**Kick-off: mobile EV charging robot**

Car-park operators and roadside assistance firms need to charge cars that are stranded or parked away from a charging post. We will build them a low battery unit on wheels. One attendant walks it to the car by radio remote and plugs it in by hand. Plan for 200 a year.

**Charging**
- Stores 15.4 kWh and gives 20 kW DC to cars of 200 to 750 V through one attached cable with a GB/T 20234.3 plug.
- Reaches a car inlet 700 mm from its side and 750 mm up.
- Recharges through a GB/T 20234.2 inlet (230 V, 16 A) within 6 hours, and through a GB/T 20234.3 inlet within 90 minutes.

**Getting about**
- At most 1,100 mm long, 700 wide and 800 high, with the plug parked and the loose cable left out of account. At most 300 kg, for van tail lifts.
- 4 km/h on the level. Climbs, stops and holds on wet 15% ramps.
- Crosses 50 mm speed humps that span the lane, and keeps its grip where the floor is 15 mm out of true.
- Can be pushed by hand when its battery is flat.

**Safety and environment**
- Outdoors in sun and rain, up to 40 °C, IP54.
- People will pull any handhold with 400 N and put 600 N on the top.
- An emergency stop within reach. It must not drive off while plugged in.
- Gas from a failing cell must reach neither the electronics nor the attendant's side of the machine.

**Service**
- The battery can be isolated without taking off bodywork.
- A worn charging cable can be changed without dismantling the battery.

We have our own sheet-metal, tube, machining, welding, painting and assembly shops. Regular suppliers cover castings, forgings, plastics, rubber, extrusions, pressings, gears, circuit boards and electrical equipment.

## Design

## What 20 kW and 300 kg ask for

Two numbers set the scale. At 20 kW a 48 V battery would have to give about 400 A. A pack of 96 lithium iron phosphate cells in series gives 96 × 3.2 = 307 V, and 20,000 / 307 = 65 A, or about 68 A with converter losses. Cables of 25 mm² carry that easily. With 50 Ah cells the pack stores 307 × 50 = 15.4 kWh.

On a 15% ramp a 300 kg robot pulls back with 300 × 9.81 × 0.148 = 436 N. Rolling drag of 2% adds 59 N. On two driven wheels of 100 mm radius that is 25 N·m each.

## Stacking 96 cells under a low roof

The cells form six modules of 16, each 149 mm wide and 683 long. Six side by side at a pitch of 160 would be 949 wide, against a limit of 700. Three tiers of two would add 126 mm of height and bring the top handhold to 828, over the 800 limit. Two tiers of three fit both ways, and keep the weight low. Most of the electronics go on a deck above them.

In each module the cells stand between extruded aluminium end plates, held by two steel straps. Foam end pads, humped links and laminated terminal bars let the cells swell. I allow 6 kN of swelling thrust, an estimate to be tested. The two straps have 2 × 50 × 1.5 = 150 mm², so they see 40 MPa. Their bent ends see more, and are to be tested.

## Leading cell gas out under the floor

Cooling the cells with the electronics' air would need no separate enclosure, but a venting cell would then blow through the switchgear. So each tier lies in a closed tub with 1.2 mm steel walls. The tray above the lower tier and the deck above the upper one are the lids, on silicone foam. Slots in the tray join the tiers, and two membrane vents in the floor pan burst at 4 kPa and let gas out underneath. The price is that the cells get no air. I estimate a rise of about 8 K over one full discharge, still to be tested.

## Three points of support on a bad floor

Two driven wheels steer by their difference in speed, so the robot turns on the spot and needs no steering gear. They stand at the rear with a track of 480. Two castors fixed to the frame would make four rigid points, and a twisted floor could lift a driven wheel. A single castor would avoid that, but would leave nothing at the sides to stop the nose rolling.

I put two castors, 360 apart, on a beam that rocks 3° each way. That takes up 360 × sin 3° = 19 mm, and then the stops meet the frame. Nose down on the ramp, about 47% of the weight is on the beam: 1.4 kN. With 0.7 kN at each castor, up to 218 from the middle when the wheels swing outward, the 40 × 30 × 3 tube sees 153 N·m / 3,070 mm³ = 50 MPa.

## Fitting the drives between the wheels

From the bearing housing's inner face to the centre line there are 152 mm. The motor alone is 150 long, so an in-line gearmotor doesn't fit. A right-angle planetary gearbox lets the motor point forward.

The 400 W servo gives 1.27 N·m, and 1.27 × 25 × 0.85 = 27 N·m at the wheel, against the 25 needed, or 27 if rubber treads double the driven wheels' drag; the peak is 80. At 3,000 rpm the 200 mm wheel runs at 120 rpm, or 4.5 km/h. The spring-applied brake holds 2 × 25 = 50 N·m per wheel, where the ramp asks 22.

A gearbox output shouldn't carry the robot. Each wheel sits on a C45 stub axle in two 6205 bearings. With 1.03 kN at the wheel, 77.5 mm from the inner bearing and with bearings 34 apart, the outer one takes 2.35 kN. Housing and axle are turned and then milled, which suits 400 of each a year.

## A welded frame with loose tolerances

Two 40 × 40 × 2 rails run lengthwise, with cross members between them and short outriggers that carry 25 mm posts. Spread evenly over 0.57 m, 300 kg puts 105 N·m on each rail: 30 MPa. Sawn tube and laser-cut, bent sheet need only jigs at 200 a year.

A welded frame scatters by more than a seal likes. So the frame is drilled after welding, the covers have slots, and the 6 mm foam at the sides and rear is squeezed to 4 against spacer heads. A hoop behind the front seam doubles as a gutter.

Tray and deck slide in from behind on ledges. The tray is steel. The deck carries only equipment and is 3 mm aluminium.

## A front that people touch

The front holds the screen, start and stop buttons, both inlets and two handles. In sheet steel its pockets and bowed edges would be many welded pieces, and an injection mould of this size is too much tooling for 200 a year. I choose flame-retardant ABS, vacuum formed with a 3 mm wall and 3° draft and painted white against the sun.

Plastic shouldn't carry a 400 N pull. Steel sleeves pass through the shell, so the handle screws clamp only metal, and brackets lead the load to the front posts. All leads of the shell part at one connector.

## Power, air and cables

The converter, charger, contactors, fuses, inlets, plug, motors, gearboxes, wheels and castors are bought. The battery master and cell monitor boards are our own.

If conversion loses 5%, the deck must shed 1 kW. Two 120 mm fans draw through filtered grilles on the right side and blow out at the rear. At an estimated 200 m³/h the air warms by about 15 K.

High-voltage cables are orange and leave each tub through sealed entries. The 24 mm charging cable enters by an M40 gland and is gripped in a 23 mm clip on a steel stay, so a pull doesn't reach its terminals. I expect the stay to hold about 240 N, still to be tested.

The stop button, door switch and disconnect interlock act on a safety relay. It drops the contactors and the drive enable, and the brakes close. The drive is enabled only with the plug in its holster, both inlets empty and the remote in range. A rear button releases the brakes from the 12 V battery or a jump socket.

## Building it and getting back in

The order is frame, castor beam, drives, lower tier, tray, upper tier, wired deck, front shell, sides and rear. Then the charging cable is threaded in and connected from above, before guard and roof close. The service disconnect's plug goes in once all other covers are on, and the lockable rear door is hung over it; until the plug is in, the pack's circuit is open. With that plug pulled, a cable change needs only roof and guard off.

## Against the brief

- **Energy:** met, 15.4 kWh.
- **Power:** 20 kW is met from about 300 V up. The converter stops at 67 A, so a 200 V car gets 13.4 kW: missed there. It takes 20,000 / 200 = 100 A, so converter, output fuse, cable and plug must grow; their room and weight are to be worked out.
- **Reach:** met on the cable's side, the left as seen from the front: about 790 mm out and 870 up. The robot has to park with that side to the car.
- **Recharging:** met by rating, 15.4 / 3.3 = 4.7 h on AC and about 1 h at 50 A on DC; the taper at the end is to be tested.
- **Size:** met. About 985 long over handles and parked plug, 619 wide over the switch knob, 702 high over the top loop.
- **Mass:** about 230 kg estimated, to be weighed.
- **Speed:** met, 4.5 km/h.
- **Ramp:** peak torque and brakes met. Nose down, the driven wheels need a friction of about 0.29 to hold, and more to stop; wet grip is to be tested. Polyurethane can slip sooner, so the driven wheels have rubber treads, at the cost of more rolling drag. If that doubles their 2%, each needs 25 + 0.02 × 1,030 × 0.1 = 27 N·m, all of its motor's rated torque: heating on a long climb is to be tested.
- **Humps:** skirt and motors clear the floor by 70. The drive brackets hang to 40, but their corners lie √(80² + 60²) = 100 from the axle, on the wheel's own radius, so a full-width hump can't reach them before the wheel. That leaves nothing for a squashed or worn tyre on a steep edge, so the corners must be cut back. A lone block between the wheels could strike them. Climbing is to be tested.
- **Uneven floor:** met in travel, 19 mm with the castors trailing. Should both ever point inward, their wheels stand only 284 apart, and 284 × sin 3° is just under 15 mm, so the beam's stops must be set back to give it about 3.1°.
- **Pushing when flat:** the brakes release from the 12 V battery, or through the jump socket if that is empty too. The push that it takes to turn the gearboxes is to be tested.
- **Handholds, roof load, IP54 and 40 °C:** to be tested, the moulded top loop first.
- **Emergency stop:** partly met. The one button is on the front, 422 mm up, and out of reach from behind: missed there. It also sits below the 600 mm that ISO 13850 recommends as a minimum, so it must move up, and room for it on the sloping front has to be found. The drive also stops when the remote's signal is lost. A second button must go high on the rear wall, clear of the parked plug and with the jump socket between it and the brake release, so that a hasty hand can't free the brakes. The layout of that wall is to be worked out.
- **Drive lock:** met by the circuit for the charging cable and both inlets. The charger reports a plug in the AC inlet only over CAN, so that inlet has its own plug switch in the drive-enable circuit. There are no obstacle sensors, so the attendant must stay with the robot, and the remote drives it only while a key is held down. Whether it needs safety edges too is to be worked out.
- **Cell gas:** led out under the floor, but not yet away from the attendant. The vents open 70 mm inside the rear face, where the charging plug is taken out, and gas that rises on the right could be drawn into the air intakes. A duct from the vents, and where it ends, are to be worked out and then tested.
- **Isolation and cable change:** met.

## Not yet fit to roam a car park

The larger output named under power, the rear stop button, the higher front one, the gas duct, the cut-back bracket corners and the beam's wider swing aren't in the model that follows, nor are safety edges. All of these hold up its release, and so does the test of wet grip: until then it could hit someone, slide down a wet ramp or vent cell gas beside the attendant, and a 200 V car gets a third less power than the brief asks.

design.py (build123d, millimetres) builds the pieces and their assembly, and ends with product, the parts list, where each made piece names the folder of its shop programs. Its other words: bodies: what moves as one, the first standing still; joins: how the copies of a body hold; joints: a tree, each at 0 in the pose drawn; stops: copies that meet at the end of a range; couples: gears, screws, belts and cables; rolls: how it runs on the floor; cables: drawn only; order: each copy with the way it comes from, and how far; show: about six seconds of the product at work; along: threaded on before the wire is fixed; yearly: how many are made in a year; spec: the ratings, loads, sizes and flows of such a product; drives: what moves each axis; unit: two parts of one bought reducer or screw. Part 1 of 6:

FILE: design.py
"""Mobile EV charging robot: a 15.4 kWh battery on a differential drive, which charges a car through one tethered cable."""

import math
from collections import namedtuple
from functools import cache

from build123d import *


# Body
HALF, FRONT, REAR = 300, -450, 450  # half the width; nose and tail
SKIRT, TOP = 70, 660  # lower edge and roof
SEAM, GAP = -270, 1  # where the front shell meets roof and sides; width of all seams
SHOULDER_W, SHOULDER_H, EDGE_R = 25, 35, 20  # chamfer along the roof; radius of all outer edges
BOW_FLAT, BOW_R, SWEEP = 90, 200, 11  # the front in plan: half its flat middle, the blend, the angle of its wings
NOSE_Z, LEAN = 502, 40  # foot of the fascia, and its lean from upright
NOSE_T, NOSE_DRAFT = 3, 3  # wall as formed, and draft
SKIN_T, SHEET_T, PLATE_T = 1.5, 2, 3  # covers, structure and brackets; each is bent at a radius of one thickness
TAPE_T, TAPE_GAP = 1.5, 1  # foam between two sheets that are screwed together: free, and squeezed to the height of the rivet nuts' heads
SEAL_T, SEAL_GAP, SPACER_HEAD, PANEL_SLOT = 6, 4, 12, (10, 6)  # foam between covers and welded frame: free, and squeezed to the nuts' spacer heads; their diameter; the covers' slots
LIP_Z, SIDE_FLANGE = 593, 14  # lower edge of the top cover; stiffening flange
JOGGLE, JOGGLE_Z, LAP_SEAL = 3, (580, 591), (18, 2)  # the side panels step in behind the roof's lips: how far, and between which heights; the foam in that lap
HOOP_INSET, HOOP_LAP, HOOP_R, HOOP_SEAL = 7.5, 20, 12, (10, 6, 8)  # under the seam: its lap each way, inner radius; foam's width, thickness under shell and roof
BOW_INSET, RIB_SCREW_X, RIB_SCREW_Z = 25.5, (-225, -75, 75, 225), 646  # the webs under both ends of the roof
STIFFENER, STIFFENER_Y = (520, 30, 15), (-205, 90)  # under the roof: length, crown, height; two here and one under the top loop
SKIRT_SCREW_X, SKIRT_SCREW_Z = (-245, -120, 0, 120, 245), 86
SKIRT_BAR, SKIRT_TONGUE, SKIRT_RIB_X = (524, 24), (120, 25), 20  # length and height; width and foot

# Front fittings
POCKET_Y, POCKET_DRAFT, POCKET_RIM, POCKET_ROOT = -408, 3, 5, 2  # floor of the three pockets, and their blends
INLET_X, INLET_Z, INLET_POCKET = 160, 408, (102, 126, 5)  # the pocket's floor: width, height, corner radius
STOP_Z, STOP_POCKET, STOP_GUARD = 422, (64, 72, 14), (50, 1, 24)  # the yellow collar: diameter, floor, height
AC_FLANGE, AC_LID, AC_SCREWS, AC_BARREL = (78, 116, 4), (70, 94, 18), (64, 102), (56, 40)  # GB/T 20234.2 inlet
AC_HINGE = (48, 20)  # the lid's pin: above the middle, and out from the pocket's floor
DC_FLANGE, DC_LID, DC_SCREWS, DC_BARREL = (90, 90, 5), (80, 12), (72, 72), (68, 52)  # GB/T 20234.3 inlet
DC_RISE, DC_HINGE = 5, (43, 22)  # above the pocket's middle; the lid's pin: to the right, and out from the floor
LID_PIN, LID_KNUCKLE, LID_OPEN = 3, (9, 30), 110
AC_PINS = [(-16, 0, 8), (0, 0, 8), (16, 0, 8), (-8, -14, 8), (8, -14, 8), (-8, 12, 4), (8, 12, 4)]
DC_PINS = [(-17, 0, 14), (17, 0, 14), (0, -20, 8), (-14, -18, 4), (14, -18, 4), (-12, 18, 4), (12, 18, 4), (0, 12, 4), (0, 22, 4)]
SCREEN_AT, SCREEN_BEZEL, SCREEN_GLASS = (-58, 119), (165, 98, 2), (154, 87, 1)  # across, and up the fascia
SCREEN_CASE, SCREEN_R, SCREEN_SCREWS, CLAMP_W = (156, 89, 30), 4, (120, 44), 16
START_AT, START_BEZEL, START_CAP = (80, 118), (57, 55, 4), (49, 47, 2)
START_BARREL, START_TRAVEL = (24, 34), 2
STOP_D, STOP_COLLAR, STOP_HEAD, STOP_RISE, STOP_TRAVEL = 22, (29.5, 11), (35, 16), 34, 5  # IEC 60947-5-1, 22 mm
PANEL_HOLE, RING_NUT, STOP_NECK, STOP_BLOCKS = 22.5, (29, 6), 13, (20, 38, 34)
SWITCH_Y, SWITCH_Z, SWITCH_KNOB = -370, 477, (26, 8, 21)  # main switch on the right side; the knob's grip and height
HANDLE_X, HANDLE_Z = 247, 413
HANDLE_L, HANDLE_W, HANDLE_H, HANDLE_LEG, HANDLE_BAR = 135, 22, 34, 18, 11
HANDLE_R, HANDLE_INNER_R, HANDLE_EDGE, HANDLE_THREAD = 10, 7, 2, 17
HANDLE_SLEEVE, HANDLE_SEAL_D = (12, 8.4, NOSE_T + TAPE_GAP), 18  # through the shell, so that the screws clamp metal only
HANDLE_WEB, HANDLE_EAR, BRACKET_PITCH, BRACKET_TOE = 72, (32, 143), 44, (20, 15)  # the bracket behind each handle; length and angle of its lead-in
LOOP_Y, LOOP_PAD, LOOP_BOW, LOOP_GAP = 388, (250, 110), (290, 40, 42), (160, 26)  # top loop: pad, bow, finger gap
LOOP_T, LOOP_ROOT, LOOP_EDGE, LOOP_DRAFT, MOULD_DRAFT, LOOP_SCREWS, LOOP_BOSS, INSERT, INSERT_SEAT = 3, 1, 6, 5, 1, 196, 12, (7, 12), 16
ANTENNA, ANTENNA_WAY, COAX_D = (100, 14, 1), (84, 14), 2  # inside the loop; where its leads pass the roof, and the room in the stiffener
PLUG_AT = (-1088, 300, 871)  # where the plug leaves the car's inlet
PLUG_BODY = [(0, 0, 70, 33, 33), (72, 22, 80, 36, 34), (143, 28, 90, 40, 35), (205, 28, 93, 37, 32), (258, 20, 108, 32, 27), (298, -7, 132, 25, 22), (332, -47, 148, 17, 17)]  # x, z, heading from upright, half height, half width
PLUG_NOSE = (62, 45)  # GB/T 20234.3
PLUG_GRIP, PLUG_GRIP_D = [(250, 34), (335, 52), (376, 20), (374, -14), (312, -22)], 18
PLUG_LATCH, PLUG_LATCH_W = [(-8, 24), (-12, 42), (70, 68), (145, 84), (160, 76), (160, 55)], 18
PLUG_HOOK = [(-10, 44), (30, 44), (24, 37), (20, 37), (20, 40), (-10, 40)]  # along the nose, and out from its axis
CABLE_D, WRAP_D = 24, 30
CABLE_LOOP = [(-305, 590, 483), (-368, 570, 377), (-435, 530, 297), (-508, 480, 271), (-577, 430, 317), (-626, 390, 442), (-649, 360, 545), (-660, 340, 622), (-695, 318, 723)]

# Rear wall, as seen from behind, and air ways
DOOR_AT, DOOR, DOOR_LAP, DOOR_OPEN = (-128, 405), (236, 138), (30, 16), 110
GASKET_W, GASKET_T, DOOR_GAP = 10, 5, 3.4  # the foam: width, free and squeezed
HINGE_PITCH, HINGE_LEAF, HINGE_PIN, HINGE_SCREWS = 80, (27, 50, 6), (5, 11, 3), (17, 30)  # the pin: diameter, height, and out from the door's edge
LOCK_D, LOCK_FLAT, LOCK_HEAD, LOCK_PLUG, LOCK_NUT, LOCK_CAM, LOCK_RAMP = 19, 16, (23, 2.5), 13, (22, 3), (35, 16, 2), (3, 30)
HOLSTER_AT, HOLSTER_FLANGE, HOLSTER_SCREWS, HOLSTER_CUP, HOLSTER_CATCH = (180, 284), (96, 90, 4), (82, 72), (72, 55, 42), (3.5, 19)  # the cup: diameter, height, out from the wall
RELEASE_AT, JUMP_AT, JUMP_DEPTH = (220, 612), (172, 612), 35  # brake release button and 12 V socket
Gland = namedtuple("Gland", "d thread spanner height bore nut nut_t wall")
OUTLET_AT, OUTLET_GLAND = (205, 560), Gland(40, 14, 53, 46, CABLE_D + 1, 50, 9.5, SHEET_T)  # M40 x 1.5
LOUVRE, LOUVRE_GAP, GRILLE_RIM = (17, 10.5), (8, 3), 16  # width and height; between the ends and between the rows; the foam round a grille
Grille = namedtuple("Grille", "size screws louvre rows windows window filter_t")
INTAKE_Z, INTAKE = 523, Grille((324, 112), ((304, 3), (96, 2)), 138, 4, (0,), (292, 80), 10)  # two on the right side, both above the deck
EXHAUST = Grille((274, 154), ((256, 2), (100, 2)), 113, 6, (0,), (240, 122), 18)
HATCH_Z, HATCH, HATCH_PAD = 525, Grille((108, 160), ((92, 2), (144, 2)), 0, 0, (0,), (76, 128), 0), (40, 6)  # a plain plate behind the 12 V battery; its pad: side and thickness
FAN_S, FAN_T, FAN_P, FAN_HOLE, FAN_FLANGE, FAN_BORE, FAN_HUB, FAN_ARM, FAN_BLADES = 120, 38, 105, 4.3, 5, 115.6, 54, 4.5, 5
FAN_Z, FAN_PITCH, DUCT_Y, DUCT = 92, 122, 433, (249, 88, 160)  # above the deck; the duct's rear wall and size

# Running gear
AXLE_Y, TRACK, RAIL_X, CASTOR_X = 260, 480, 190, 180
BEAM, BEAM_L, BEAM_SWING, BEAM_STOP = (40, 30, 3), 390, 3, (134, 24, 27)  # tube: width, height, wall; it ends well inside the outer module bolts; degrees each way; a pad's tongue: outer edge, width, length
PIVOT_BLOCK, PIVOT_FORK, PIVOT_EYE = (30, 69), (100, 86), 20  # side and length, which leaves the bushes 2 of play in the fork; the bracket's width and span, and the radius round its holes
PIVOT_PROUD = 2  # the sleeve stands so far out of the fork's front leg
PIVOT_D, PIVOT_FIT, PIVOT_BORE, PIVOT_BUSH = 20, 0.03, 13, (23, 16.5, 30, 1.5)  # f7, and the holes for M12; ISO 3547: diameter, length, flange, its thickness
WHEEL_D, WHEEL_W, TYRE_T, HUB_D, HUB_L, WHEEL_WEB, WHEEL_RIM = 200, 50, 15, 52, 56, 10, 8
CASTOR_D, CASTOR_W, CASTOR_H, CASTOR_TRAIL, CASTOR_HUB, CASTOR_AXLE = 125, 37, 155, 38, 44, 10
CASTOR_PLATE, CASTOR_HOLES, CASTOR_RACE, CASTOR_PAD = (100, 85, 3), (80, 60), (64, 11), (110, 80, 8)
BRACKET_T, BRACKET_R, BRACKET_W, BRACKET_DROP = 6, 8, 160, 60  # drive bracket; its reach below the axle
AXLE_D, BEARING_OD, BEARING_W, BEARING_RING = 25, 52, 15, 33.6  # bearing 6205
SEAT_FIT = 0.01  # k6 on the axle, in H7 bores
HOUSING_FLANGE, HOUSING_D, HOUSING_L, HOUSING_LIP, HOUSING_PCD = (112, 18), 66, 59, (45, 7), 88  # the lip holds a shaft seal, DIN 3760 32 x 45 x 7
SPIGOT_H, SPACER_L, COLLAR_D, COLLAR_L, STUB_D, STUB_L = 3, 19, 32, 8, 20, 58
GROOVE_D, GROOVE_W, CIRCLIP = 23.9, 1.3, (30, 1.2, 4.2)  # DIN 471 25 x 1.2
WHEEL_KEY, STUB_KEY = (40, 8, 7, 4), (32, 6, 6, 3.5)  # DIN 6885 A: length, width, height, depth in the shaft
END_WASHER, AXLE_THREAD, LEAD_IN = (42, 5), 24, 0.5
RATIO, GEAR_FLANGE, GEAR_SCREWS, GEAR_CASE, GEAR_DROP = 25, (84, 8), 68, (68, 70), 40
GEAR_BARREL, GEAR_REACH, GEAR_ADAPTER, GEAR_SLEEVE, GEAR_INPUT, GEAR_SHOULDER = 54, 108, 12, 30, 24, 6
MOTOR_S, MOTOR_L, MOTOR_SPIGOT, MOTOR_PCD, MOTOR_FLANGE = 60, 150, (50, 3), 70, 8  # 60 mm servo flange; brake and encoder are inside
MOTOR_SHAFT, MOTOR_DRUM, MOTOR_PLUG, MOTOR_PLUG_Z = (14, 30), (28, 90), (12, 22, 22), (70, 130)

# Frame
TUBE, TUBE_R, POST, POST_R, WALL = 40, 4, 25, 3, 2
BASE_Z, TOP_RAIL_Z, LIP_SCREW_Z, LIP_SCREW_PITCH = 170, 588, 602, 160
SIDE_SCREW_Z, REAR_SCREW_Z, ACCESS_D = (240, 413, 560), (225, 400, 575), 11.5
SILL_H, DRAIN, DRAIN_X, DRAIN_Y = 28, (8, 5, 12), 258, (-200, 385)  # the floor pan's edges, turned up between the posts; its drains: hole, bore, flange, and their places
TIER_H, TRAY_T, TRAY_FRONT, TRAY_LIP, TRAY_PLAY, TRAY_LIFT = 123, 3, -350, 30, 1.5, 5  # clear height of a tier; tray and deck slide in so far above their ledges
LEDGE_X, LEDGE_SCREW_X, LEDGE_SCREW_Y, LEDGE_HOLE, LEDGE_NOTCH = 246, 255, ((-230, 120, 400), (-180, 30, 280)), 8, 16  # the screws of tray and deck; their holes, and their room in a foot
CLINCH, RIVET_NUT = {4: (7.9, 2, 5.4), 5: (8.7, 2, 6.4), 6: (11, 4, 8.7)}, (7, 10, 12, 5.5)  # body, height, hole; hole, head, length under it, thread
GROMMET, FAN_GROMMET, FLOOR_SEAL = (25, 19, 31), (8, 5, 12), (6, 10, 4)  # hole, bore, flange; thickness, width, the gap it fills
MOTOR_WAY, DECK_WAY, CLIP_X = (40, -375), (-45, 416), 55  # where cables pass pan, tray and deck

# Battery
CELL, CELLS, POLE, POLE_X = (148, 39.5, 95), 16, (16, 3), 50  # 50 Ah prismatic cell with its bonding pad
MODULE_Y, MODULE_PITCH, LINER_T, SIDE_T, MICA_T, END_PAD = 25, 160, 1, 0.5, 1, (5, 3.5)  # the end pads: free and squeezed
LID_T, LID_H, LID_LIP, COVER_T, COVER_LAP, COVER_REACH, COVER_SLOT, COVER_RIVET = 1, 16.5, 8, 1.5, 24, 22.5, 12, (4, 8, 6)  # over the cells and over the terminals; rivet, its head and length
HARNESS_X, HARNESS_W, HARNESS_TAB, HARNESS_FAN, TAIL_D = 29, 10, (4, 6, 0.3), 20, 1  # the tabs: width, out from the pole, thickness; where the tracks are sorted for the plugs
END_T, END_H, END_R, END_WALL, END_CAVITY, END_BOLT_X, END_BOLT_D, END_RIB = 22, 80, 2, 4, (8, 38), 64, 7.5, 6
LIFT_AT, LIFT_HOLE, PILOT, PILOT_HOLE = (50, 72), (8, 12), (6, 12), 7  # in the end plates' outer faces, for the pins of an insulated lifting beam; the pins that a module is set down on
STRAP_T, STRAP_H, STRAP_SCREW_X, STRAP_PITCH, STRAP_TIP_X, POST_THREAD = 1.5, 50, 53, 26, 37, 12
LINK_W, LINK_T, LINK_EYE, LINK_HUMP, BAR_W, BAR_T, INSULATOR = 22, 2, 5, (8, 3.5), 20, 3, (18, 18)  # the hump: crown and rise
BAR_HUMP = (43, 5, 2, 6)  # in the terminal bar, clear of the busbar: from the screw, crown, flank, rise
LUG_W, LUG_L, LUG_D, LUG_SET = 16, 30, 9, 14  # tube lug 25 mm2, M6; how far an upright barrel stands from the screw
DISCONNECT_Y, DISCONNECT, DISCONNECT_PLUG = 418, (70, 36, 63), (56, 12, 28)
LINK_X, LINK_SOCKET, LINK_PLUG, LINK_LOOP = 22, (20, 23), (26, 45), (60, 230)  # its socket through the tray and the lower tier's plug; x and z of the slack
PACK_X, PACK_Y, PACK_T, PACK_SEAL = 241, (-339.5, 394.5), 1.2, (8, 7, 2.5)  # the middle of the wall round each tier; the foam over it: width, thickness, how far the wall squeezes it
PACK_ENTRY, CHAIN_ENTRY, CHAIN_AT, BAY_WAY_Z = (20, 10, 24), (12, 3, 16), (-80, 45), 85  # sealed cable entries: hole, bore, flange; the daisy chain's place; the leads behind the door
VENT_X, VENT_Y, VENT, VENT_NUT, GAS_WAY = 80, 380, (20, 10, 32, 12, 14), (24, 6), (60, 16)  # the pack's vents, M20 x 1.5: thread, its length, cap, its height, bore; the slots over them in the tray
SENSOR_AT, MAGNET, MAGNET_Z = (60, 424), (30, 12, 8), 376  # the door's switch
BOARD_T, MONITOR, MONITOR_SCREWS, MASTER, MASTER_SCREWS = 1.6, (76, 72), (66, 50), (160, 100), (75, 88)
MONITOR_PLUGS = {"odd taps": (-12.5, 30), "even taps": (12.5, 30), "chain a": (-13, -32), "chain b": (13, -32)}
MASTER_PLUGS = {"supply": (-54, -42), "coils": (-22, -43), "panel": (22, -43), "meter": (54, -43), "chain": (-54, 44), "fans": (-22, 43), "can": (22, 43), "safety": (54, 43), "contacts": (62, 14), "enable": (68, -22)}

# Equipment
EAR, EAR_T, SOCKET, STANDOFF = 16, 3, (11, 8), (4.2, 8)  # feet and plug sockets of the bought units
CONVERTER_AT, CONVERTER, CONVERTER_PORTS = (117, 172), (376, 226, 85), [(-160, y) for y in (85, 57, 15, -13, -60, -85)]
CHARGER_FAN = (50, 20)
COLUMN_X, SWITCH_FOOT, SWITCH_SCREWS, STUD_Z, STUD_D = (-200, -85), (76, 24), 64, 58, 13  # the plus and minus columns of the switchgear
FUSE_Y, FUSE_SPAN, FUSE_BODY, CONTACTOR_SPAN, CONTACTOR_BODY, JUMPER = (-170, 110), 70, (26, 50), 32, (52, 54), 43
GUARD_AT, GUARD, GUARD_WINDOW, GUARD_SLOT, FOOT, FOOT_SCREW = (-143, 11), (196, 500, 168), (-80, 185, 153), (12, 70), 20, 12  # all behind the roof bow; the window: from, to, height
SHELF_Y, SHELF, MASTER_Y, DIN_Y, DIN_RAIL = 198, (236, 276, 100), 125, 288, (220, 35, 7.5)  # EN 60715 rail
DIN_UNITS, DIN_BODY = {"Charge controller": (-55, 105), "Safety relay": (17, 35), "Modem": (54, 35), "Radio receiver": (91, 35)}, (90, 52)  # place on the rail and width
AUX_AT, AUX_BATTERY, AUX_STRAP_L, AUX_PAD, AUX_PAD_W = (-95, 371), (151, 65, 94), 56, (12, 3, 2), 24  # the pads under its three straps: length, free and squeezed; their width
NOSE_Y, NOSE_PLUG, NOSE_SPIGOT, NOSE_POSTS = -185, (80, 40, 30), 15, (50, 70)  # the one connector of the front shell: its face, each half's size, and the posts behind that face
NOSE_WAYS = {"mains": (-31, 15), "earth": (-18, 15), "plus": (-5, 15), "minus": (5, 15), "pilot": (17, 11), "screen": (23, 11), "start": (29, 11), "stop": (35, 11),
             "switch in": (21, 21), "switch out": (27, 21), "remote on": (33, 21), "AC plug": (15, 21)}
STAY_Y, STAY_W, STAY_FOOT, STAY_STUDS = 404, 56, 30, (14, 40)  # the output cable's stay; its studs: from the clip's face, and apart
OUTLET_CLIP, MAIN_CLIP, MOTOR_CLIP, FOOT_STUD = CABLE_D - 1, 25, 15, (5, 15)  # the output cable's clip squeezes its sheath

# Wiring
BEND = 3.5  # cables bend at this many diameters
POWER_D, MOTOR_D, FEED_D, SIGNAL_D, WIRE_D = 10, 8, 6, 4, 3  # 25 mm2; 4 x 1.5 mm2; 2 x 2.5 mm2; screened pairs; 2 x 0.5 mm2
WELD_STUD, RING_TERMINAL = (6.5, 1, 12), (5.3, 8.5, 1.7, 16, 4.8)  # ISO 13918 M5: flange, its height, length; hole, palm, its thickness, reach, tube
TAP_TERMINAL = (6.4, 11, 1, 20, 4.4)  # the same for M6
EARTH_AT = {"door": (185, 420), "hinge": (240, 405), "rear": (-28, 545), "post": 530, "left": (300, 530), "right": (385, 405), "roof": (-225, 290), "tray": (0, 416)}  # the studs, on their sheets
EARTH_DROP = (-140, 325)  # where the tray's lead comes down, beside the 12 V battery
FLOOR_CABLES = [(-3.5, MOTOR_D), (4.5, FEED_D)]  # side by side in each floor grommet
COAXES = [(-1.2, COAX_D), (1.2, COAX_D)]  # and in the roof's
CHAIN_CABLES = [(-2, WIRE_D), (2, WIRE_D)]  # and in the upper tier's wall
LOOM_POST, POST_HEIGHTS, LEVELS = (12, 8), (100, 130), (125, 135, 176)  # across flats and stud; above the deck: two layers of power cable, the loom under the roof
NOSE_LANE, MID_LANE, GATE_Y, REAR_LANE, INLET_LANE, RISER_X, LIP_CLIP_Z = -297, -15, 155, 388, (163, 10), 55, 479  # where the looms run
SHELL_LANE, CROSS_LANE, BAY_LANE, LINK_Y, LINK_ENTRY = (135, -385), -100, (404, 451), 430, (85, 37)  # in the front shell; behind its connector; y and z behind the pack; the disconnect's cables
CLIPS_AT = {"guard": (-103, 57, 245), "middle": (-65, 115, 275), "nose": (10, 100), "gate": -54, "inlet": (-37, -85)}  # along each lane

PITCH = {3: 0.5, 4: 0.7, 5: 0.8, 6: 1, 8: 1.25, 10: 1.5, 12: 1.75}
CLEAR = {3: 3.4, 4: 4.5, 5: 5.5, 6: 6.6, 8: 9, 10: 11}
CAP_HEAD = {3: (5.5, 2.5), 4: (7, 3), 5: (8.5, 4), 6: (10, 5), 8: (13, 6), 10: (16, 8), 12: (18, 10)}  # ISO 4762: head and key
BUTTON_HEAD = {4: (7.6, 2.2, 2.5), 5: (9.5, 2.75, 3), 6: (10.5, 3.3, 4)}  # ISO 7380: head, its height, key
FLANGE_HEAD = {5: (11.8, 1)}  # ISO 7380-2: collar and its height
NYLOC = {4: (7, 3.2, 5), 5: (8, 4.7, 6.2), 12: (18, 10.8, 14.4)}  # ISO 10511: across flats, their height, the whole height
UP, DOWN = (Align.CENTER, Align.CENTER, Align.MIN), (Align.CENTER, Align.CENTER, Align.MAX)
SIDES = (-1, 1)


def sin(angle):
    return math.sin(math.radians(angle))


def cos(angle):
    return math.cos(math.radians(angle))


def tan(angle):
    return math.tan(math.radians(angle))


def grid(across, along):
    """The four corners of a rectangle about the origin."""
    return [(i * across / 2, j * along / 2) for j in SIDES for i in SIDES]


def ring(diameter, count, start=0):
    """Points at even steps on a circle."""
    return [(diameter / 2 * cos(start + 360 * k / count), diameter / 2 * sin(start + 360 * k / count)) for k in range(count)]


def frame(origin, x_dir, z_dir):
    return Plane(origin, x_dir, z_dir).location


def spot(place, *point):
    """Where a point, given in a placed piece's own axes, lies in the product."""
    return (place * Pos(*point)).position


def heading(place, way=(0, 0, 1)):
    return spot(place, *way) - place.position


def wing(x, z):
    """A place on the bowed front, with z pointing out of it."""
    angle = math.copysign(SWEEP, x) if abs(x) > BOW_FLAT else 0
    return frame((x, FRONT + max(abs(x) - BOW_FLAT, 0) * tan(SWEEP), z), (cos(angle), sin(angle), 0), (sin(angle), -cos(angle), 0))


# Sizes that follow from the others
FRAME_X, FRAME_FRONT, FRAME_REAR = HALF - SKIN_T - SEAL_GAP, SEAM + GAP, REAR - SHEET_T - SEAL_GAP
SKIN_REAR = REAR - SHEET_T - GAP  # roof and sides reach over the rear seal
SKIN_L, SKIN_Y = SKIN_REAR - FRAME_FRONT, (SKIN_REAR + FRAME_FRONT) / 2
FRAME_L, FRAME_Y = FRAME_REAR - FRAME_FRONT, (FRAME_REAR + FRAME_FRONT) / 2
POST_Y = [FRAME_Y + k * (FRAME_L - POST) / 2 for k in (-1, 0, 1)]
CROSS_Y = [FRAME_Y + k * (FRAME_L - TUBE) / 2 for k in (-1, 0, 1)]
BAY_Y, BAY_L = [(a + b) / 2 for a, b in zip(POST_Y, POST_Y[1:])], (FRAME_L - 3 * POST) / 2  # between the posts
POST_Z = BASE_Z + TUBE
FLOOR = POST_Z + SHEET_T
TRAY_Z = FLOOR + TIER_H
TIER = TRAY_Z + TRAY_T
DECK_Z = TIER + TIER_H
DECK = DECK_Z + TRAY_T
PACK_H, SILL_Z, RAIL_L = TIER_H - PACK_SEAL[1] + PACK_SEAL[2], FLOOR + SILL_H / 2, FRAME_L - 2 * SHEET_T  # the pack's walls; the screws in the sills; a top rail between its caps
CROSS_L, OUTRIGGER_L, POST_L = 2 * RAIL_X - TUBE, FRAME_X - RAIL_X - TUBE / 2, TOP_RAIL_Z - POST_Z
POST_X, TRAY_REAR, EAVES = FRAME_X - POST, FRAME_REAR - SHEET_T, TOP_RAIL_Z + POST  # the posts' inner faces; the top of the frame
TRAY_X = POST_X - TRAY_PLAY
CASTOR_Y, AXLE_Z, BRACKET_X = FRAME_FRONT - PIVOT_FORK[1] / 2, WHEEL_D / 2, RAIL_X - TUBE / 2
BEAM_Z = CASTOR_H + CASTOR_PAD[2]
PIVOT_Z = BEAM_Z - PIVOT_BLOCK[0] / 2
HOUSING_X = BRACKET_X - HOUSING_FLANGE[1]  # the housing's inner face, from which the drive is measured
COLLAR_Z = SPIGOT_H + 2 * BEARING_W + SPACER_L
HUB_Z = TRACK / 2 - HUB_L / 2 - HOUSING_X
AXLE_END = HUB_Z + HUB_L - 1  # short of the hub's face, so that the washer clamps the wheel
WHEEL_KEY_Z, STUB_KEY_Z = HUB_Z + HUB_L / 2, -STUB_L / 2 - SPIGOT_H
HANDLE_PITCH = HANDLE_L - HANDLE_LEG
STACK = CELLS * CELL[1] / 2  # half the length of a module's cells
MODULE_W, PLATE_Y, POLE_Z = CELL[0] + 2 * SIDE_T, STACK + END_PAD[1], CELL[2] + POLE[1]
END_Y, MODULE_END = PLATE_Y + END_T / 2, PLATE_Y + END_T
CELL_Y = [(k + 0.5) * CELL[1] - STACK for k in range(CELLS)]
LID_Z, RIVET_Y = CELL[2] + LID_H, STACK - COVER_LAP / 2
TERMINAL_L = math.hypot(POLE_X, END_Y - CELL_Y[-1])
ENTRY_Z = LINER_T + POLE_Z + LINK_T + BAR_T - LUG_D / 2  # the pack lugs lie with their barrels down
TIER_X = [k * MODULE_PITCH for k in (-1, 0, 1)]
MODULE_BOLTS = [(x + i, MODULE_Y + j) for x in TIER_X for i, j in grid(2 * END_BOLT_X, 2 * END_Y)]
PILOTS = [(x, MODULE_Y + s * END_Y) for x in TIER_X for s in SIDES]
LEDGE_SCREWS = [[(s * LEDGE_SCREW_X, y) for s in SIDES for y in row] for row in LEDGE_SCREW_Y]
CONTACTOR_Y = [FUSE_Y[0] + FUSE_SPAN / 2 + JUMPER + CONTACTOR_SPAN / 2 + k * (JUMPER + CONTACTOR_SPAN) for k in (0, 1)] + [FUSE_Y[1] + FUSE_SPAN / 2 + JUMPER + CONTACTOR_SPAN / 2]
AUX_STRAP = (*[side + 2 * (AUX_PAD[2] + SKIN_T) for side in AUX_BATTERY[:2]], AUX_BATTERY[2] + AUX_PAD[2] + SKIN_T)
OPENING = [size - 2 * lap for size, lap in zip(DOOR, DOOR_LAP)]
DOOR_FACE = DOOR_GAP + SHEET_T  # the door's outer face, over the rear wall's
SECTION = [(HALF, TOP - SHOULDER_H), (HALF - SHOULDER_W, TOP), (SHOULDER_W - HALF, TOP), (-HALF, TOP - SHOULDER_H)]

FASCIA = frame((0, FRONT, NOSE_Z), (1, 0, 0), (0, -cos(LEAN), sin(LEAN)))
POCKETS = frame((0, POCKET_Y, 0), (1, 0, 0), (0, -1, 0))
REAR_WALL = frame((0, REAR, 0), (-1, 0, 0), (0, 1, 0))
SIDE_WALLS = [frame((s * HALF, FRAME_Y, 0), (0, s, 0), (s, 0, 0)) for s in SIDES]
SCREEN, START = FASCIA * Pos(*SCREEN_AT), FASCIA * Pos(*START_AT)
AC_INLET, DC_INLET, STOP = POCKETS * Pos(-INLET_X, INLET_Z), POCKETS * Pos(INLET_X, INLET_Z + DC_RISE), POCKETS * Pos(0, STOP_Z)
SWITCH = frame((HALF - (SEAM - SWITCH_Y) * tan(NOSE_DRAFT), SWITCH_Y, SWITCH_Z), (sin(NOSE_DRAFT), cos(NOSE_DRAFT), 0), (cos(NOSE_DRAFT), -sin(NOSE_DRAFT), 0))
HANDLES = [wing(s * HANDLE_X, HANDLE_Z) for s in SIDES]
HANDLE_SCREWS = [handle * Pos(0, s * HANDLE_PITCH / 2) for handle in HANDLES for s in SIDES]
SKIRT_SCREWS = [wing(x, SKIRT_SCREW_Z) for x in SKIRT_SCREW_X]
HINGES = [(DOOR_AT[0] - DOOR[0] / 2 - HINGE_PIN[2], DOOR_AT[1] + s * HINGE_PITCH / 2) for s in SIDES]
LOCK_AT = (DOOR_AT[0] + OPENING[0] / 2 - LOCK_CAM[0] + 0.75 * LOCK_CAM[1], DOOR_AT[1])
EXHAUST_AT, HATCH_AT, INTAKES_AT = (-CONVERTER_AT[0], DECK + FAN_Z + GAP), (-AUX_AT[0], HATCH_Z), [(y - FRAME_Y, INTAKE_Z) for y in BAY_Y]
SIDE_SCREWS = [(y - FRAME_Y, z) for y in POST_Y for z in SIDE_SCREW_Z] + [(y - FRAME_Y, SILL_Z) for y in BAY_Y]
REAR_SCREWS = [(s * (FRAME_X - POST / 2), z) for s in SIDES for z in REAR_SCREW_Z] + [(k * (FRAME_X - POST / 2) / 2, SILL_Z) for k in (-1, 0, 1)]
RIB_SCREWS = [(x, RIB_SCREW_Z) for x in RIB_SCREW_X]
LIP_SCREWS = [k * LIP_SCREW_PITCH for k in range(-2, 3)]
DRAINS, VENTS = [(s * DRAIN_X, y) for s in SIDES for y in DRAIN_Y], [(s * VENT_X, VENT_Y) for s in SIDES]

# Bought units in cases: size, place, number of sockets
Unit = namedtuple("Unit", "size place sockets")
ALONG = Rot(0, 0, 90)
UNITS = {
    "DC converter": Unit(CONVERTER, Pos(*CONVERTER_AT, DECK) * ALONG, 0),
    "AC charger": Unit((200, 150, 65), Pos(59, -185, DECK) * ALONG, 4),
    "Drive supply": Unit((116, 90, 50), Pos(197, -245, DECK) * ALONG, 3),
    "Control supply": Unit((80, 90, 40), Pos(197, -105, DECK) * ALONG, 3),
    "Vehicle supply": Unit((80, 48, 30), Pos(GUARD_AT[0], NOSE_LANE, DECK), 3),
    "Brake release unit": Unit((30, 20, 20), Pos(119, -51, DECK), 2),
    "Voltage transducer": Unit((60, 26, 30), Pos(GUARD_AT[0], 145, DECK) * ALONG, 5),
    "Pre-charge unit": Unit((60, 30, 40), Pos(GUARD_AT[0], -165, DECK) * ALONG, 3),
    "Auxiliary fuse block": Unit((108, 28, 45), Pos(GUARD_AT[0], -20, DECK) * ALONG, 9),
    "Control fuse": Unit((40, 20, 20), Pos(50, -51, DECK), 2),
    "Insulation monitor": Unit((72, 60, 35), Pos(-211, 318, DECK) * ALONG, 4),
    "Earth bar": Unit((120, 14, 10), Pos(-165, 355, DECK) * ALONG, 10),
    "Door sensor": Unit((24, 24, 50), Pos(*SENSOR_AT, TIER), 1),
    "Motor driver": Unit((150, 65, 40), Pos(160, -375, FLOOR), 8),
}
SWITCHGEAR = [Pos(x, y, DECK) for x in COLUMN_X for y in (*FUSE_Y, *CONTACTOR_Y)]
DISCONNECT_PLACE = Pos(MODULE_PITCH, DISCONNECT_Y, TIER)
GUARD_PLACE, SHELF_PLACE, DUCT_PLACE = Pos(*GUARD_AT, DECK), Pos(CONVERTER_AT[0], SHELF_Y, DECK), Pos(CONVERTER_AT[0], DUCT_Y, DECK)
NOSE_PLACE = Pos(INLET_LANE[0], NOSE_Y, DECK + POST_HEIGHTS[1])
AUX_PLACE = Pos(*AUX_AT, DECK) * ALONG
AUX_STRAPS = [AUX_PLACE * Rot(0, 0, 90 * k) * Pos(AUX_STRAP[k % 2] / 2, 0) for k in (1, 2, 3)]
STAY_PLACE = Pos(-OUTLET_AT[0] - OUTLET_CLIP / 2 - EAR_T, STAY_Y, DECK)


def ear_holes(size):
    """The screws of a cased unit: in its two feet, four on a wide case and two on a narrow one."""
    return grid(size[0] + EAR, size[1] - FOOT) if size[1] > 3 * EAR else [(s * (size[0] + EAR) / 2, 0) for s in SIDES]


def socket_row(unit):
    return [((k + 0.5) * unit.size[0] / unit.sockets - unit.size[0] / 2, 0) for k in range(unit.sockets)]


def clip_screw(bore):
    """From the middle of a P-clip's loop to its screw."""
    return bore / 2 + 2.5 * EAR_T


def screws_of(place, holes, thickness):
    return [place * Pos(*hole, thickness) for hole in holes]


def unit_screws(level):
    return [screw for unit in UNITS.values() if unit.place.position.Z == level for screw in screws_of(unit.place, ear_holes(unit.size), EAR_T)]


def wall_place(end, x, z):
    """On the outside of the pack's front (-1) or rear (1) wall, above the tier's floor."""
    return frame((x, PACK_Y[end > 0] + end * PACK_T / 2, z), (1, 0, 0), (0, end, 0))


SILL_SCREWS = [screw for wall in SIDE_WALLS for screw in screws_of(wall, SIDE_SCREWS[-2:], 0)] + screws_of(REAR_WALL, REAR_SCREWS[-3:], 0)
GUARD_HOLES = grid(GUARD[0] + 2 * FOOT_SCREW, GUARD[1] - 3 * FOOT)
SHELF_HOLES = grid(SHELF[0] + 2 * FOOT_SCREW, SHELF[1] - 3 * FOOT)
DUCT_HOLES = [(x, y - DUCT[1] / 2) for x, y in grid(DUCT[0] + 2 * FOOT_SCREW, DUCT[1] / 2)]
NOSE_HOLES = [(-clip_screw(MAIN_CLIP), y) for y in NOSE_POSTS]
STAY_HOLES = [(-STAY_STUDS[0], s * STAY_STUDS[1] / 2) for s in SIDES]
AUX_HOLES = [(FOOT_SCREW, s * (AUX_STRAP_L / 2 - FOOT_SCREW)) for s in SIDES]
MASTER_HOLES = [(k * MASTER_SCREWS[0], s * MASTER_SCREWS[1] / 2) for k in (-1, 0, 1) for s in SIDES]
DIN_HOLES = [(s * (DIN_RAIL[0] / 2 - FOOT), 0) for s in SIDES]
PAN_SCREWS = unit_screws(FLOOR)
TRAY_SCREWS = unit_screws(TIER) + screws_of(DISCONNECT_PLACE, ear_holes(DISCONNECT), EAR_T)
DECK_SCREWS = unit_screws(DECK) + [screw for place in SWITCHGEAR for screw in screws_of(place, [(s * SWITCH_SCREWS / 2, 0) for s in SIDES], EAR_T)]
FOOT_NUTS = screws_of(STAY_PLACE, STAY_HOLES, PLATE_T) + screws_of(SHELF_PLACE, SHELF_HOLES, SHEET_T) + screws_of(DUCT_PLACE, DUCT_HOLES, SKIN_T)
FOOT_NUTS += [nut for strap in AUX_STRAPS for nut in screws_of(strap, AUX_HOLES, SKIN_T)] + screws_of(GUARD_PLACE, GUARD_HOLES, SHEET_T)

# The clips that carry the looms stand on posts; a loom runs along its clip's y
LOW_CLIPS = [Pos(x, y, DECK + POST_HEIGHTS[0]) * Rot(0, 0, turn) for x, y, turn in (
    *[(GUARD_AT[0], y, 180) for y in CLIPS_AT["guard"]], *[(MID_LANE, y, 180) for y in CLIPS_AT["middle"]], *[(x, NOSE_LANE, -90) for x in CLIPS_AT["nose"]], (CLIPS_AT["gate"], GATE_Y, 90))]
HIGH_CLIPS = [Pos(x, y, DECK + POST_HEIGHTS[1]) * Rot(0, 0, turn) for x, y, turn in ((CLIPS_AT["inlet"][0], INLET_LANE[1], 90), *[(INLET_LANE[0], y, 180) for y in CLIPS_AT["inlet"][1:]])]
LOOM_CLIP, RISER_CLIP = [frame((x, TRAY_FRONT, LIP_CLIP_Z), (-1, 0, 0), (0, -1, 0)) for x in (RISER_X, COLUMN_X[1])]  # on the deck's front lip
LOOM_POSTS = [[clip * Pos(clip_screw(MAIN_CLIP), 0, -height) for clip in clips] for clips, height in zip((LOW_CLIPS, HIGH_CLIPS), POST_HEIGHTS)]
LOOM_POSTS[1] += screws_of(NOSE_PLACE, NOSE_HOLES, -POST_HEIGHTS[1])
LIP_CLIP_HOLES = [LOOM_CLIP * Pos(clip_screw(MAIN_CLIP), 0), RISER_CLIP * Pos(clip_screw(POWER_D), 0)]


# Sections and cutters that several pieces share
def folded(line, t, r=None):
    """The section of sheet t thick along this middle line, bent at the inner radius r."""
    r, points = r or t, [Vector(*p) for p in line]
    ways = [(b - a).normalized() for a, b in zip(points, points[1:])]
    lefts = [Vector(-w.Y, w.X) for w in (ways[0], *ways, ways[-1])]
    shifts = [(a + b) * (t / 2 / (1 + a.dot(b))) for a, b in zip(lefts, lefts[1:])]
    with BuildSketch() as section:
        Polygon(*[p - s for p, s in zip(points, shifts)], *[p + s for p, s in zip(points, shifts)][::-1], align=None)
        for point, shift, before, after in zip(points[1:], shifts[1:], ways, ways[1:]):
            inward = shift * math.copysign(1, before.cross(after).Z)
            fillet(section.vertices().sort_by_distance(point + inward)[0], r)
            fillet(section.vertices().sort_by_distance(point - inward)[0], r + t)
    return section.sketch


def channel(width, height, t, r=None):
    """A U of these outer sizes, standing on its back."""
    x = (width - t) / 2
    return folded([(-x, height), (-x, t / 2), (x, t / 2), (x, height)], t, r)


def hat(width, height, t):
    """A bridge of these outer sizes, with a foot turned out at each side."""
    x, toe, top = (width - t) / 2, width / 2 + FOOT, height - t / 2
    return folded([(-toe, t / 2), (-x, t / 2), (-x, top), (x, top), (x, t / 2), (toe, t / 2)], t)


def square_tube(side, radius):
    with BuildSketch() as section:
        RectangleRounded(side, side, radius)
        RectangleRounded(side - 2 * WALL, side - 2 * WALL, radius - WALL, mode=Mode.SUBTRACT)
    return section.sketch


def hexagon(across):
    with BuildSketch() as section:
        RegularPolygon(across / 2, 6, major_radius=False)
    return section.sketch


def blind_thread(d, depth):
    """The room of a tapped hole under z = 0: the thread, then three pitches of the drilled core."""
    with BuildPart() as room:
        Cylinder(d / 2, depth, align=DOWN)
        Cylinder((d - PITCH[d]) / 2, depth + 3 * PITCH[d], align=DOWN)
    return room.part


def louvre_hood(length):
    """The outside of one louvre, on z = 0 and open toward -y."""
    width, height = LOUVRE
    with BuildPart() as hood:
        with BuildSketch(Plane.YZ):
            Polygon((-width / 2, 0), (width / 2, 0), (-width / 2, height), align=None)
        extrude(amount=length / 2, both=True)
        with BuildSketch(Plane.XZ):
            Trapezoid(length, height, 45, align=(Align.CENTER, Align.MIN))
        extrude(amount=width, both=True, mode=Mode.INTERSECT)
    return hood.part


def louvre_spots(grille):
    """Two columns of louvres over each window."""
    places = GridLocations(grille.louvre + LOUVRE_GAP[0], LOUVRE[0] + LOUVRE_GAP[1], 2, grille.rows).locations
    return [(place.position.X, y + place.position.Y) for y in grille.windows for place in places]


def grille_holes(grille, at=(0, 0)):
    (width, columns), (height, rows) = grille.screws
    return [(at[0] + width * (i / (columns - 1) - 0.5), at[1] + height * (j / (rows - 1) - 0.5)) for j in range(rows) for i in range(columns)]


def with_windows(panel, grille, at):
    """A wall with the windows and the rivet nuts' holes of a grille."""
    with BuildPart() as wall:
        add(panel)
        with BuildSketch():
            with Locations(*[(at[0], at[1] + y) for y in grille.windows]):
                RectangleRounded(*grille.window, GAP)
        extrude(amount=-SHEET_T, mode=Mode.SUBTRACT)
        with Locations(*grille_holes(grille, at)):
            Hole(RIVET_NUT[0] / 2, SHEET_T)
    return wall.part


def screwed_plate(grille):
    """Its outer face lies on z = 0."""
    with BuildPart() as plate:
        Box(*grille.size, SKIN_T, align=DOWN)
        with Locations(*grille_holes(grille)):
            Hole(CLEAR[5] / 2)
    return plate.part


def louvred_plate(grille):
    """It comes off from outside, with its filter."""
    with BuildPart() as plate:
        add(screwed_plate(grille))
        with Locations(*louvre_spots(grille)):
            add(louvre_hood(grille.louvre))
        with Locations(*[(*at, -SKIN_T) for at in louvre_spots(grille)]):
            add(louvre_hood(grille.louvre), mode=Mode.SUBTRACT)
    return plate.part


def slots(places):
    """Level slots for a cover's screws, which take up the scatter of the welded frame."""
    with BuildSketch() as openings:
        with Locations(*places):
            SlotOverall(*PANEL_SLOT)
    return openings.sketch


def plan_of(screws):
    return [(screw.position.X, screw.position.Y) for screw in screws]


# The skin
def bow_line(inset, half_width):
    """The front in plan, moved in by inset, from left to right."""
    flat, y = BOW_FLAT - inset * tan(SWEEP / 2), FRONT + inset
    tip = y + (half_width - flat) * tan(SWEEP)
    return [(-half_width, tip), (-flat, y), (flat, y), (half_width, tip)]


@cache
def nose_skin(inset, low=SKIRT, back=SEAM):
    """The front of the body as one solid with its three pockets, moved in by inset, above low and ahead of back."""
    over = 3 * EDGE_R
    with BuildPart() as skin:
        with BuildSketch(Plane.XZ.offset(-SEAM - over)):
            Polygon((-HALF, SKIRT - 2 * over), (HALF, SKIRT - 2 * over), *SECTION, align=None)
            offset(amount=over * tan(NOSE_DRAFT) - inset, kind=Kind.INTERSECTION)
        extrude(amount=SEAM + 2 * over - FRONT, taper=NOSE_DRAFT)
        with BuildSketch() as plan:
            Polygon(*bow_line(inset, HALF + over), (HALF + over, 0), (-HALF - over, 0), align=None)
            fillet(plan.vertices().group_by(Axis.Y)[0], BOW_R - inset)
        extrude(amount=TOP + over, both=True, mode=Mode.INTERSECT)
        split(bisect_by=Plane(FASCIA).offset(-inset), keep=Keep.BOTTOM)
        blends = skin.edges().filter_by(Axis.Z).filter_by_position(Axis.X, -2 * BOW_FLAT, 2 * BOW_FLAT)
        fillet((skin.edges() - blends).filter_by_position(Axis.Y, FRONT - 1, SEAM).filter_by_position(Axis.Z, SKIRT, TOP + over), EDGE_R - inset)
        for x, z, (width, height, r) in ((-INLET_X, INLET_Z, INLET_POCKET), (0, STOP_Z, STOP_POCKET), (INLET_X, INLET_Z, INLET_POCKET)):
            with BuildPart(mode=Mode.SUBTRACT) as pocket:
                with BuildSketch(Plane(POCKETS * Pos(x, z, -inset))):
                    RectangleRounded(width + 2 * inset, height + 2 * inset, r + inset)
                extrude(amount=over, taper=-POCKET_DRAFT)
                fillet(pocket.edges().group_by(Axis.Y)[-1], POCKET_ROOT + inset)
        fillet([edge for face in skin.faces() for rim in [face.edges()] for edge in rim if on_rim(edge, inset)], POCKET_RIM - inset)
        split(bisect_by=Plane.XZ.offset(-back), keep=Keep.TOP)
        split(bisect_by=Plane.XY.offset(low), keep=Keep.TOP)
    return skin.part


def on_rim(edge, inset):
    """True for the edges where a pocket breaks through the front."""
    inside = lambda p: abs(p.X) < INLET_X + INLET_POCKET[0] and abs(p.Z - INLET_Z) < INLET_POCKET[1] * 0.6
    flush = lambda p: abs((p - wing(p.X, p.Z).position).Y - inset) < 1
    return all(inside(edge @ t) and flush(edge @ t) for t in (0, 1)) and not (edge.geom_type == GeomType.LINE and abs(edge.center().X) < BOW_FLAT and edge.length > STOP_POCKET[1])


@cache
def make_front_shell():
    with BuildPart() as shell:
        add(nose_skin(0))
        add(nose_skin(NOSE_T, SKIRT - GAP, SEAM + GAP), mode=Mode.SUBTRACT)
        with BuildSketch(Plane(SCREEN)):
            RectangleRounded(SCREEN_CASE[0] + GAP, SCREEN_CASE[1] + GAP, SCREEN_R)
        extrude(amount=2 * NOSE_T, both=True, mode=Mode.SUBTRACT)
        for place, d in ((START, START_BARREL[0] + GAP / 2), (AC_INLET, AC_BARREL[0] + GAP), (DC_INLET, DC_BARREL[0] + GAP), (STOP, PANEL_HOLE), (SWITCH, PANEL_HOLE)):
            with Locations(place):
                Hole(d / 2, 2 * NOSE_T)
        with Locations(*screws_of(AC_INLET, grid(*AC_SCREWS), 0), *screws_of(DC_INLET, grid(*DC_SCREWS), 0), *SKIRT_SCREWS):
            Hole(CLEAR[4] / 2, 1.5 * NOSE_T)
        with Locations(*HANDLE_SCREWS):
            Hole((HANDLE_SLEEVE[0] + GAP) / 2, 2 * NOSE_T)
    return shell.part

@cache
def make_top_cover():
    """Its top face lies on z = 0, about the middle of the frame; its lips lap over the side panels."""
    t, half = SKIN_T, HALF - SKIN_T / 2
    knee, ridge = -SHOULDER_H - t / 2 * tan(math.degrees(math.atan2(SHOULDER_W, SHOULDER_H)) / 2), HALF - SHOULDER_W - t / 2 * tan(math.degrees(math.atan2(SHOULDER_H, SHOULDER_W)) / 2)
    with BuildPart() as cover:
        extrude(Plane.XZ.offset(FRAME_Y - SKIN_Y) * folded([(-half, LIP_Z - TOP), (-half, knee), (-ridge, -t / 2), (ridge, -t / 2), (half, knee), (half, LIP_Z - TOP)], t, EDGE_R - t), amount=SKIN_L / 2, both=True)
        with Locations((ANTENNA_WAY[0], LOOP_Y - FRAME_Y)):
            Hole(FAN_GROMMET[0] / 2)
        with Locations(*[(s * LOOP_SCREWS / 2, LOOP_Y - FRAME_Y) for s in SIDES]):
            Hole(CLEAR[6] / 2)
        extrude(Plane.YZ * slots([(y, LIP_SCREW_Z - TOP) for y in LIP_SCREWS]), amount=HALF + GAP, both=True, mode=Mode.SUBTRACT)
    return cover.part


@cache
def make_roof_stiffener():
    """Its crown is spot welded under the roof."""
    length, crown, height = STIFFENER
    with BuildPart() as stiffener:
        extrude(Plane.YZ * Pos(0, -height) * hat(crown, height, SKIN_T), amount=length / 2, both=True)
        with GridLocations(LOOP_SCREWS, 0, 2, 1):
            Hole(CLEAR[6] / 2)
        with Locations((ANTENNA_WAY[0], 0)):
            Hole(ANTENNA_WAY[1] / 2)
    return stiffener.part


def side_panel(side):
    """Its outer face lies on z = 0, and y runs up from the floor. Its top steps in behind the roof's lip, so that the run-off passes over the seam."""
    t, (start, end) = SKIN_T, JOGGLE_Z
    line = [(EAVES - GAP, -JOGGLE - t / 2), (end, -JOGGLE - t / 2), (start, -t / 2), (SKIRT + t / 2, -t / 2), (SKIRT + t / 2, -SIDE_FLANGE)]
    with BuildPart() as panel:
        extrude(Plane.YZ.offset(side * (SKIN_Y - FRAME_Y)) * folded(line, t), amount=SKIN_L / 2, both=True)
        extrude(slots(SIDE_SCREWS + [(y, LIP_SCREW_Z) for y in LIP_SCREWS]), amount=SIDE_FLANGE, both=True, mode=Mode.SUBTRACT)
    return panel.part


@cache
def make_left_panel():
    return side_panel(-1)


@cache
def make_right_panel():
    return with_windows(with_windows(side_panel(1), INTAKE, INTAKES_AT[0]), INTAKE, INTAKES_AT[1])


@cache
def make_intake_grille():
    return louvred_plate(INTAKE)


@cache
def make_exhaust_grille():
    return louvred_plate(EXHAUST)


@cache
def make_battery_hatch():
    """The 12 V battery slides out behind it, and no other cover comes off."""
    return screwed_plate(HATCH)


def hinge_holes(side):
    """The screws of the hinges' leaves: side 1 on the door, -1 on the wall."""
    return [(x + side * HINGE_SCREWS[0], z + s * HINGE_SCREWS[1] / 2) for x, z in HINGES for s in SIDES]


HOLSTER_HOLES = [(HOLSTER_AT[0] + x, HOLSTER_AT[1] + z) for x, z in grid(*HOLSTER_SCREWS)]


def body_section(low, inset=0, radius=None):
    """The body seen from its end, moved in by inset, above low."""
    with BuildSketch() as outline:
        Polygon((-HALF, low - inset), (HALF, low - inset), *SECTION, align=None)
        offset(amount=-inset, kind=Kind.INTERSECTION)
        fillet(outline.vertices().filter_by_position(Axis.Y, EAVES + GAP, TOP), radius or max(EDGE_R - inset, GAP))
    return outline.sketch


def roof_web(inset, radius, t):
    """An arch that stands on both top rails."""
    with BuildPart() as web:
        with BuildSketch():
            add(body_section(EAVES, inset, radius))
            RectangleRounded(2 * POST_X, 2 * (TOP - BOW_INSET), HOOP_R, mode=Mode.SUBTRACT)
        extrude(amount=t)
    return web.part


@cache
def make_roof_rib():
    """It closes the roof's rear end, and takes the rear panel's seal and upper screws."""
    with BuildPart() as rib:
        add(roof_web(SKIN_T, EDGE_R - SKIN_T, SHEET_T))
        with Locations(*RIB_SCREWS):
            Hole(RIVET_NUT[0] / 2)
    return rib.part


@cache
def make_roof_bow():
    """It backs the seam hoop, and ties the frame's two sides together."""
    return roof_web(HOOP_INSET + SKIN_T, HOOP_R, PLATE_T)


HOOP_Z = POST_Z + FLOOR_SEAL[1]


@cache
def make_seam_hoop():
    """Front shell and roof both lap over it, and between their seals it is a gutter; z points forward from the posts."""
    with BuildPart() as hoop:
        with BuildSketch():
            add(body_section(HOOP_Z, HOOP_INSET, HOOP_R + SKIN_T))
            add(body_section(SKIRT, HOOP_INSET + SKIN_T, HOOP_R), mode=Mode.SUBTRACT)
        extrude(amount=HOOP_LAP, both=True)
        Box(2 * HALF, EAVES, HOOP_LAP, align=(Align.CENTER, Align.MIN, Align.MAX), mode=Mode.SUBTRACT)
    return hoop.part


@cache
def make_rear_panel():
    with BuildPart() as panel:
        with BuildSketch():
            add(body_section(SKIRT))
            with Locations(DOOR_AT):
                RectangleRounded(*OPENING, GAP, mode=Mode.SUBTRACT)
            add(slots(REAR_SCREWS + RIB_SCREWS), mode=Mode.SUBTRACT)
        extrude(amount=-SHEET_T)
        with Locations(*hinge_holes(-1), *HOLSTER_HOLES):
            Hole(CLINCH[5][2] / 2)
        with Locations(OUTLET_AT):
            Hole(OUTLET_GLAND.d / 2 + 0.1)
        with Locations(RELEASE_AT, JUMP_AT):
            Hole(PANEL_HOLE / 2)
        with Locations(HOLSTER_AT):
            Hole(SOCKET[0] / 2 + 0.5)
    return with_windows(with_windows(panel.part, EXHAUST, EXHAUST_AT), HATCH, HATCH_AT)


@cache
def make_service_door():
    with BuildPart() as door:
        with BuildSketch():
            RectangleRounded(*DOOR, GASKET_W)
        extrude(amount=-SHEET_T)
        with Locations(Pos(-DOOR_AT[0], -DOOR_AT[1])):
            with Locations(*hinge_holes(1)):
                Hole(CLINCH[5][2] / 2)
        with BuildSketch(Plane((LOCK_AT[0] - DOOR_AT[0], LOCK_AT[1] - DOOR_AT[1], 0))):
            Circle(LOCK_D / 2 + 0.1)
            Rectangle(2 * LOCK_D, LOCK_FLAT + 0.2, mode=Mode.INTERSECT)
        extrude(amount=-SHEET_T, mode=Mode.SUBTRACT)
    return door.part


@cache
def make_door_gasket():
    with BuildPart() as gasket:
        with BuildSketch():
            RectangleRounded(OPENING[0] + 2 * GASKET_W, OPENING[1] + 2 * GASKET_W, GASKET_W)
            RectangleRounded(*OPENING, GAP, mode=Mode.SUBTRACT)
        extrude(amount=GASKET_T)
    return gasket.part


@cache
def make_handle():
    """Its feet stand on z = 0, and it runs along y."""
    gap = HANDLE_L / 2 - HANDLE_LEG
    with BuildPart() as handle:
        with BuildSketch(Plane.YZ) as side:
            Rectangle(HANDLE_L, HANDLE_H, align=(Align.CENTER, Align.MIN))
            fillet(side.vertices().group_by(Axis.Y)[-1], HANDLE_R)
            RectangleRounded(2 * gap, 2 * (HANDLE_H - HANDLE_BAR), HANDLE_INNER_R, mode=Mode.SUBTRACT)
        extrude(amount=HANDLE_W / 2, both=True)
        cheeks = handle.faces().filter_by(Axis.X).edges()
        chamfer(cheeks - cheeks.group_by(Axis.Z)[0], HANDLE_EDGE)
        with Locations(*[Location((0, s * HANDLE_PITCH / 2), (180, 0, 0)) for s in SIDES]):
            add(blind_thread(8, HANDLE_THREAD), mode=Mode.SUBTRACT)
    return handle.part


def loop_bow(inset):
    """The bow of the top loop as a solid, moved in by inset."""
    span, depth, height = LOOP_BOW
    radius = (span ** 2 / 4 + height ** 2) / (2 * height)
    with BuildPart() as bow:
        with BuildSketch(Plane.YZ):
            with Locations((0, -height / 2)):
                Trapezoid(depth - 2 * inset + height * tan(LOOP_DRAFT), 2 * height, 90 - LOOP_DRAFT, align=(Align.CENTER, Align.MIN))
        extrude(amount=span, both=True)
        with Locations(Location((0, 0, height - radius), (90, 0, 0))):
            Cylinder(radius - inset, 2 * depth, rotation=(0, 0, -90), mode=Mode.INTERSECT)
        fillet(bow.edges().filter_by(GeomType.LINE, reverse=True), LOOP_EDGE - inset)
        split(bisect_by=Plane.XY)
    return bow.part


def loop_skin():
    """The bow on its pad, as one solid."""
    with BuildPart() as skin:
        with BuildSketch():
            SlotOverall(*LOOP_PAD)
        extrude(amount=LOOP_T)
        fillet(skin.edges().group_by(Axis.Z)[-1], LOOP_T - 0.5)
        add(loop_bow(0))
        fillet(skin.edges().filter_by(Axis.X).group_by(Axis.Z)[-1].sort_by(lambda edge: abs(edge.center().Y))[:2], LOOP_ROOT)
    return skin.part


def loop_moulding():
    """A hollow bow on its pad, open below, with two cored bosses."""
    rise, mouth = LOOP_BOW[2] * tan(MOULD_DRAFT), INSERT[0] / 2 - 0.1
    with BuildPart() as bosses:
        with GridLocations(LOOP_SCREWS, 0, 2, 1):
            Cone(LOOP_BOSS / 2, LOOP_BOSS / 2 + rise, LOOP_BOW[2], align=UP)
            Cone(mouth, mouth - 0.6 * rise, LOOP_BOW[2], align=UP, mode=Mode.SUBTRACT)
    with BuildPart() as hollow:
        add(loop_bow(LOOP_T))
        with BuildSketch(Plane.XZ):
            Ellipse(LOOP_GAP[0] / 2, LOOP_GAP[1])
        extrude(amount=LOOP_BOW[1], both=True)
        add(loop_bow(-1.5 * LOOP_ROOT), mode=Mode.INTERSECT)
        add(bosses.part, mode=Mode.SUBTRACT)
    with BuildPart() as loop:
        add(loop_skin())
        add(hollow.part, mode=Mode.SUBTRACT)
        on_boss = lambda edge: math.hypot(abs(edge.center().X) - LOOP_SCREWS / 2, edge.center().Y) < 0.6 * LOOP_BOSS
        fillet(loop.edges().filter_by(GeomType.BSPLINE).filter_by(on_boss), LOOP_T / 4)
    return loop.part


@cache
def make_top_loop():
    """The seats of its inserts are drilled to size, free of draft."""
    with BuildPart() as loop:
        add(loop_moulding())
        with GridLocations(LOOP_SCREWS, 0, 2, 1):
            Hole(INSERT[0] / 2, INSERT_SEAT)
    return loop.part


@cache
def make_handle_bracket():
    """The right one, about the middle of the handle's height; turned over, it is the left one."""
    t, x, heel, (lead, angle) = PLATE_T, POST_X - PLATE_T / 2, POST_Y[0] + POST / 2, BRACKET_TOE
    toe, knee = bow_line(NOSE_T + t / 2, HANDLE_X - HANDLE_EAR[0] / 2)[-1], bow_line(NOSE_T + t / 2, x)[-1]
    with BuildPart() as bracket:
        extrude(folded([toe, knee, (x, heel), (x - lead * sin(angle), heel + lead * cos(angle))], t), amount=HANDLE_WEB / 2, both=True)
        with BuildSketch(Plane(wing(HANDLE_X, 0) * Pos(-t, 0, -NOSE_T))):
            RectangleRounded(*HANDLE_EAR, 2 * t)
        extrude(amount=-t)
        with Locations(*[wing(HANDLE_X, s * HANDLE_PITCH / 2) for s in SIDES]):
            Hole(CLEAR[8] / 2, 3 * t)
        with Locations(*[frame((x, POST_Y[0], s * BRACKET_PITCH / 2), (0, 1, 0), (1, 0, 0)) for s in SIDES]):
            Hole(CLINCH[6][2] / 2, t)
    return bracket.part
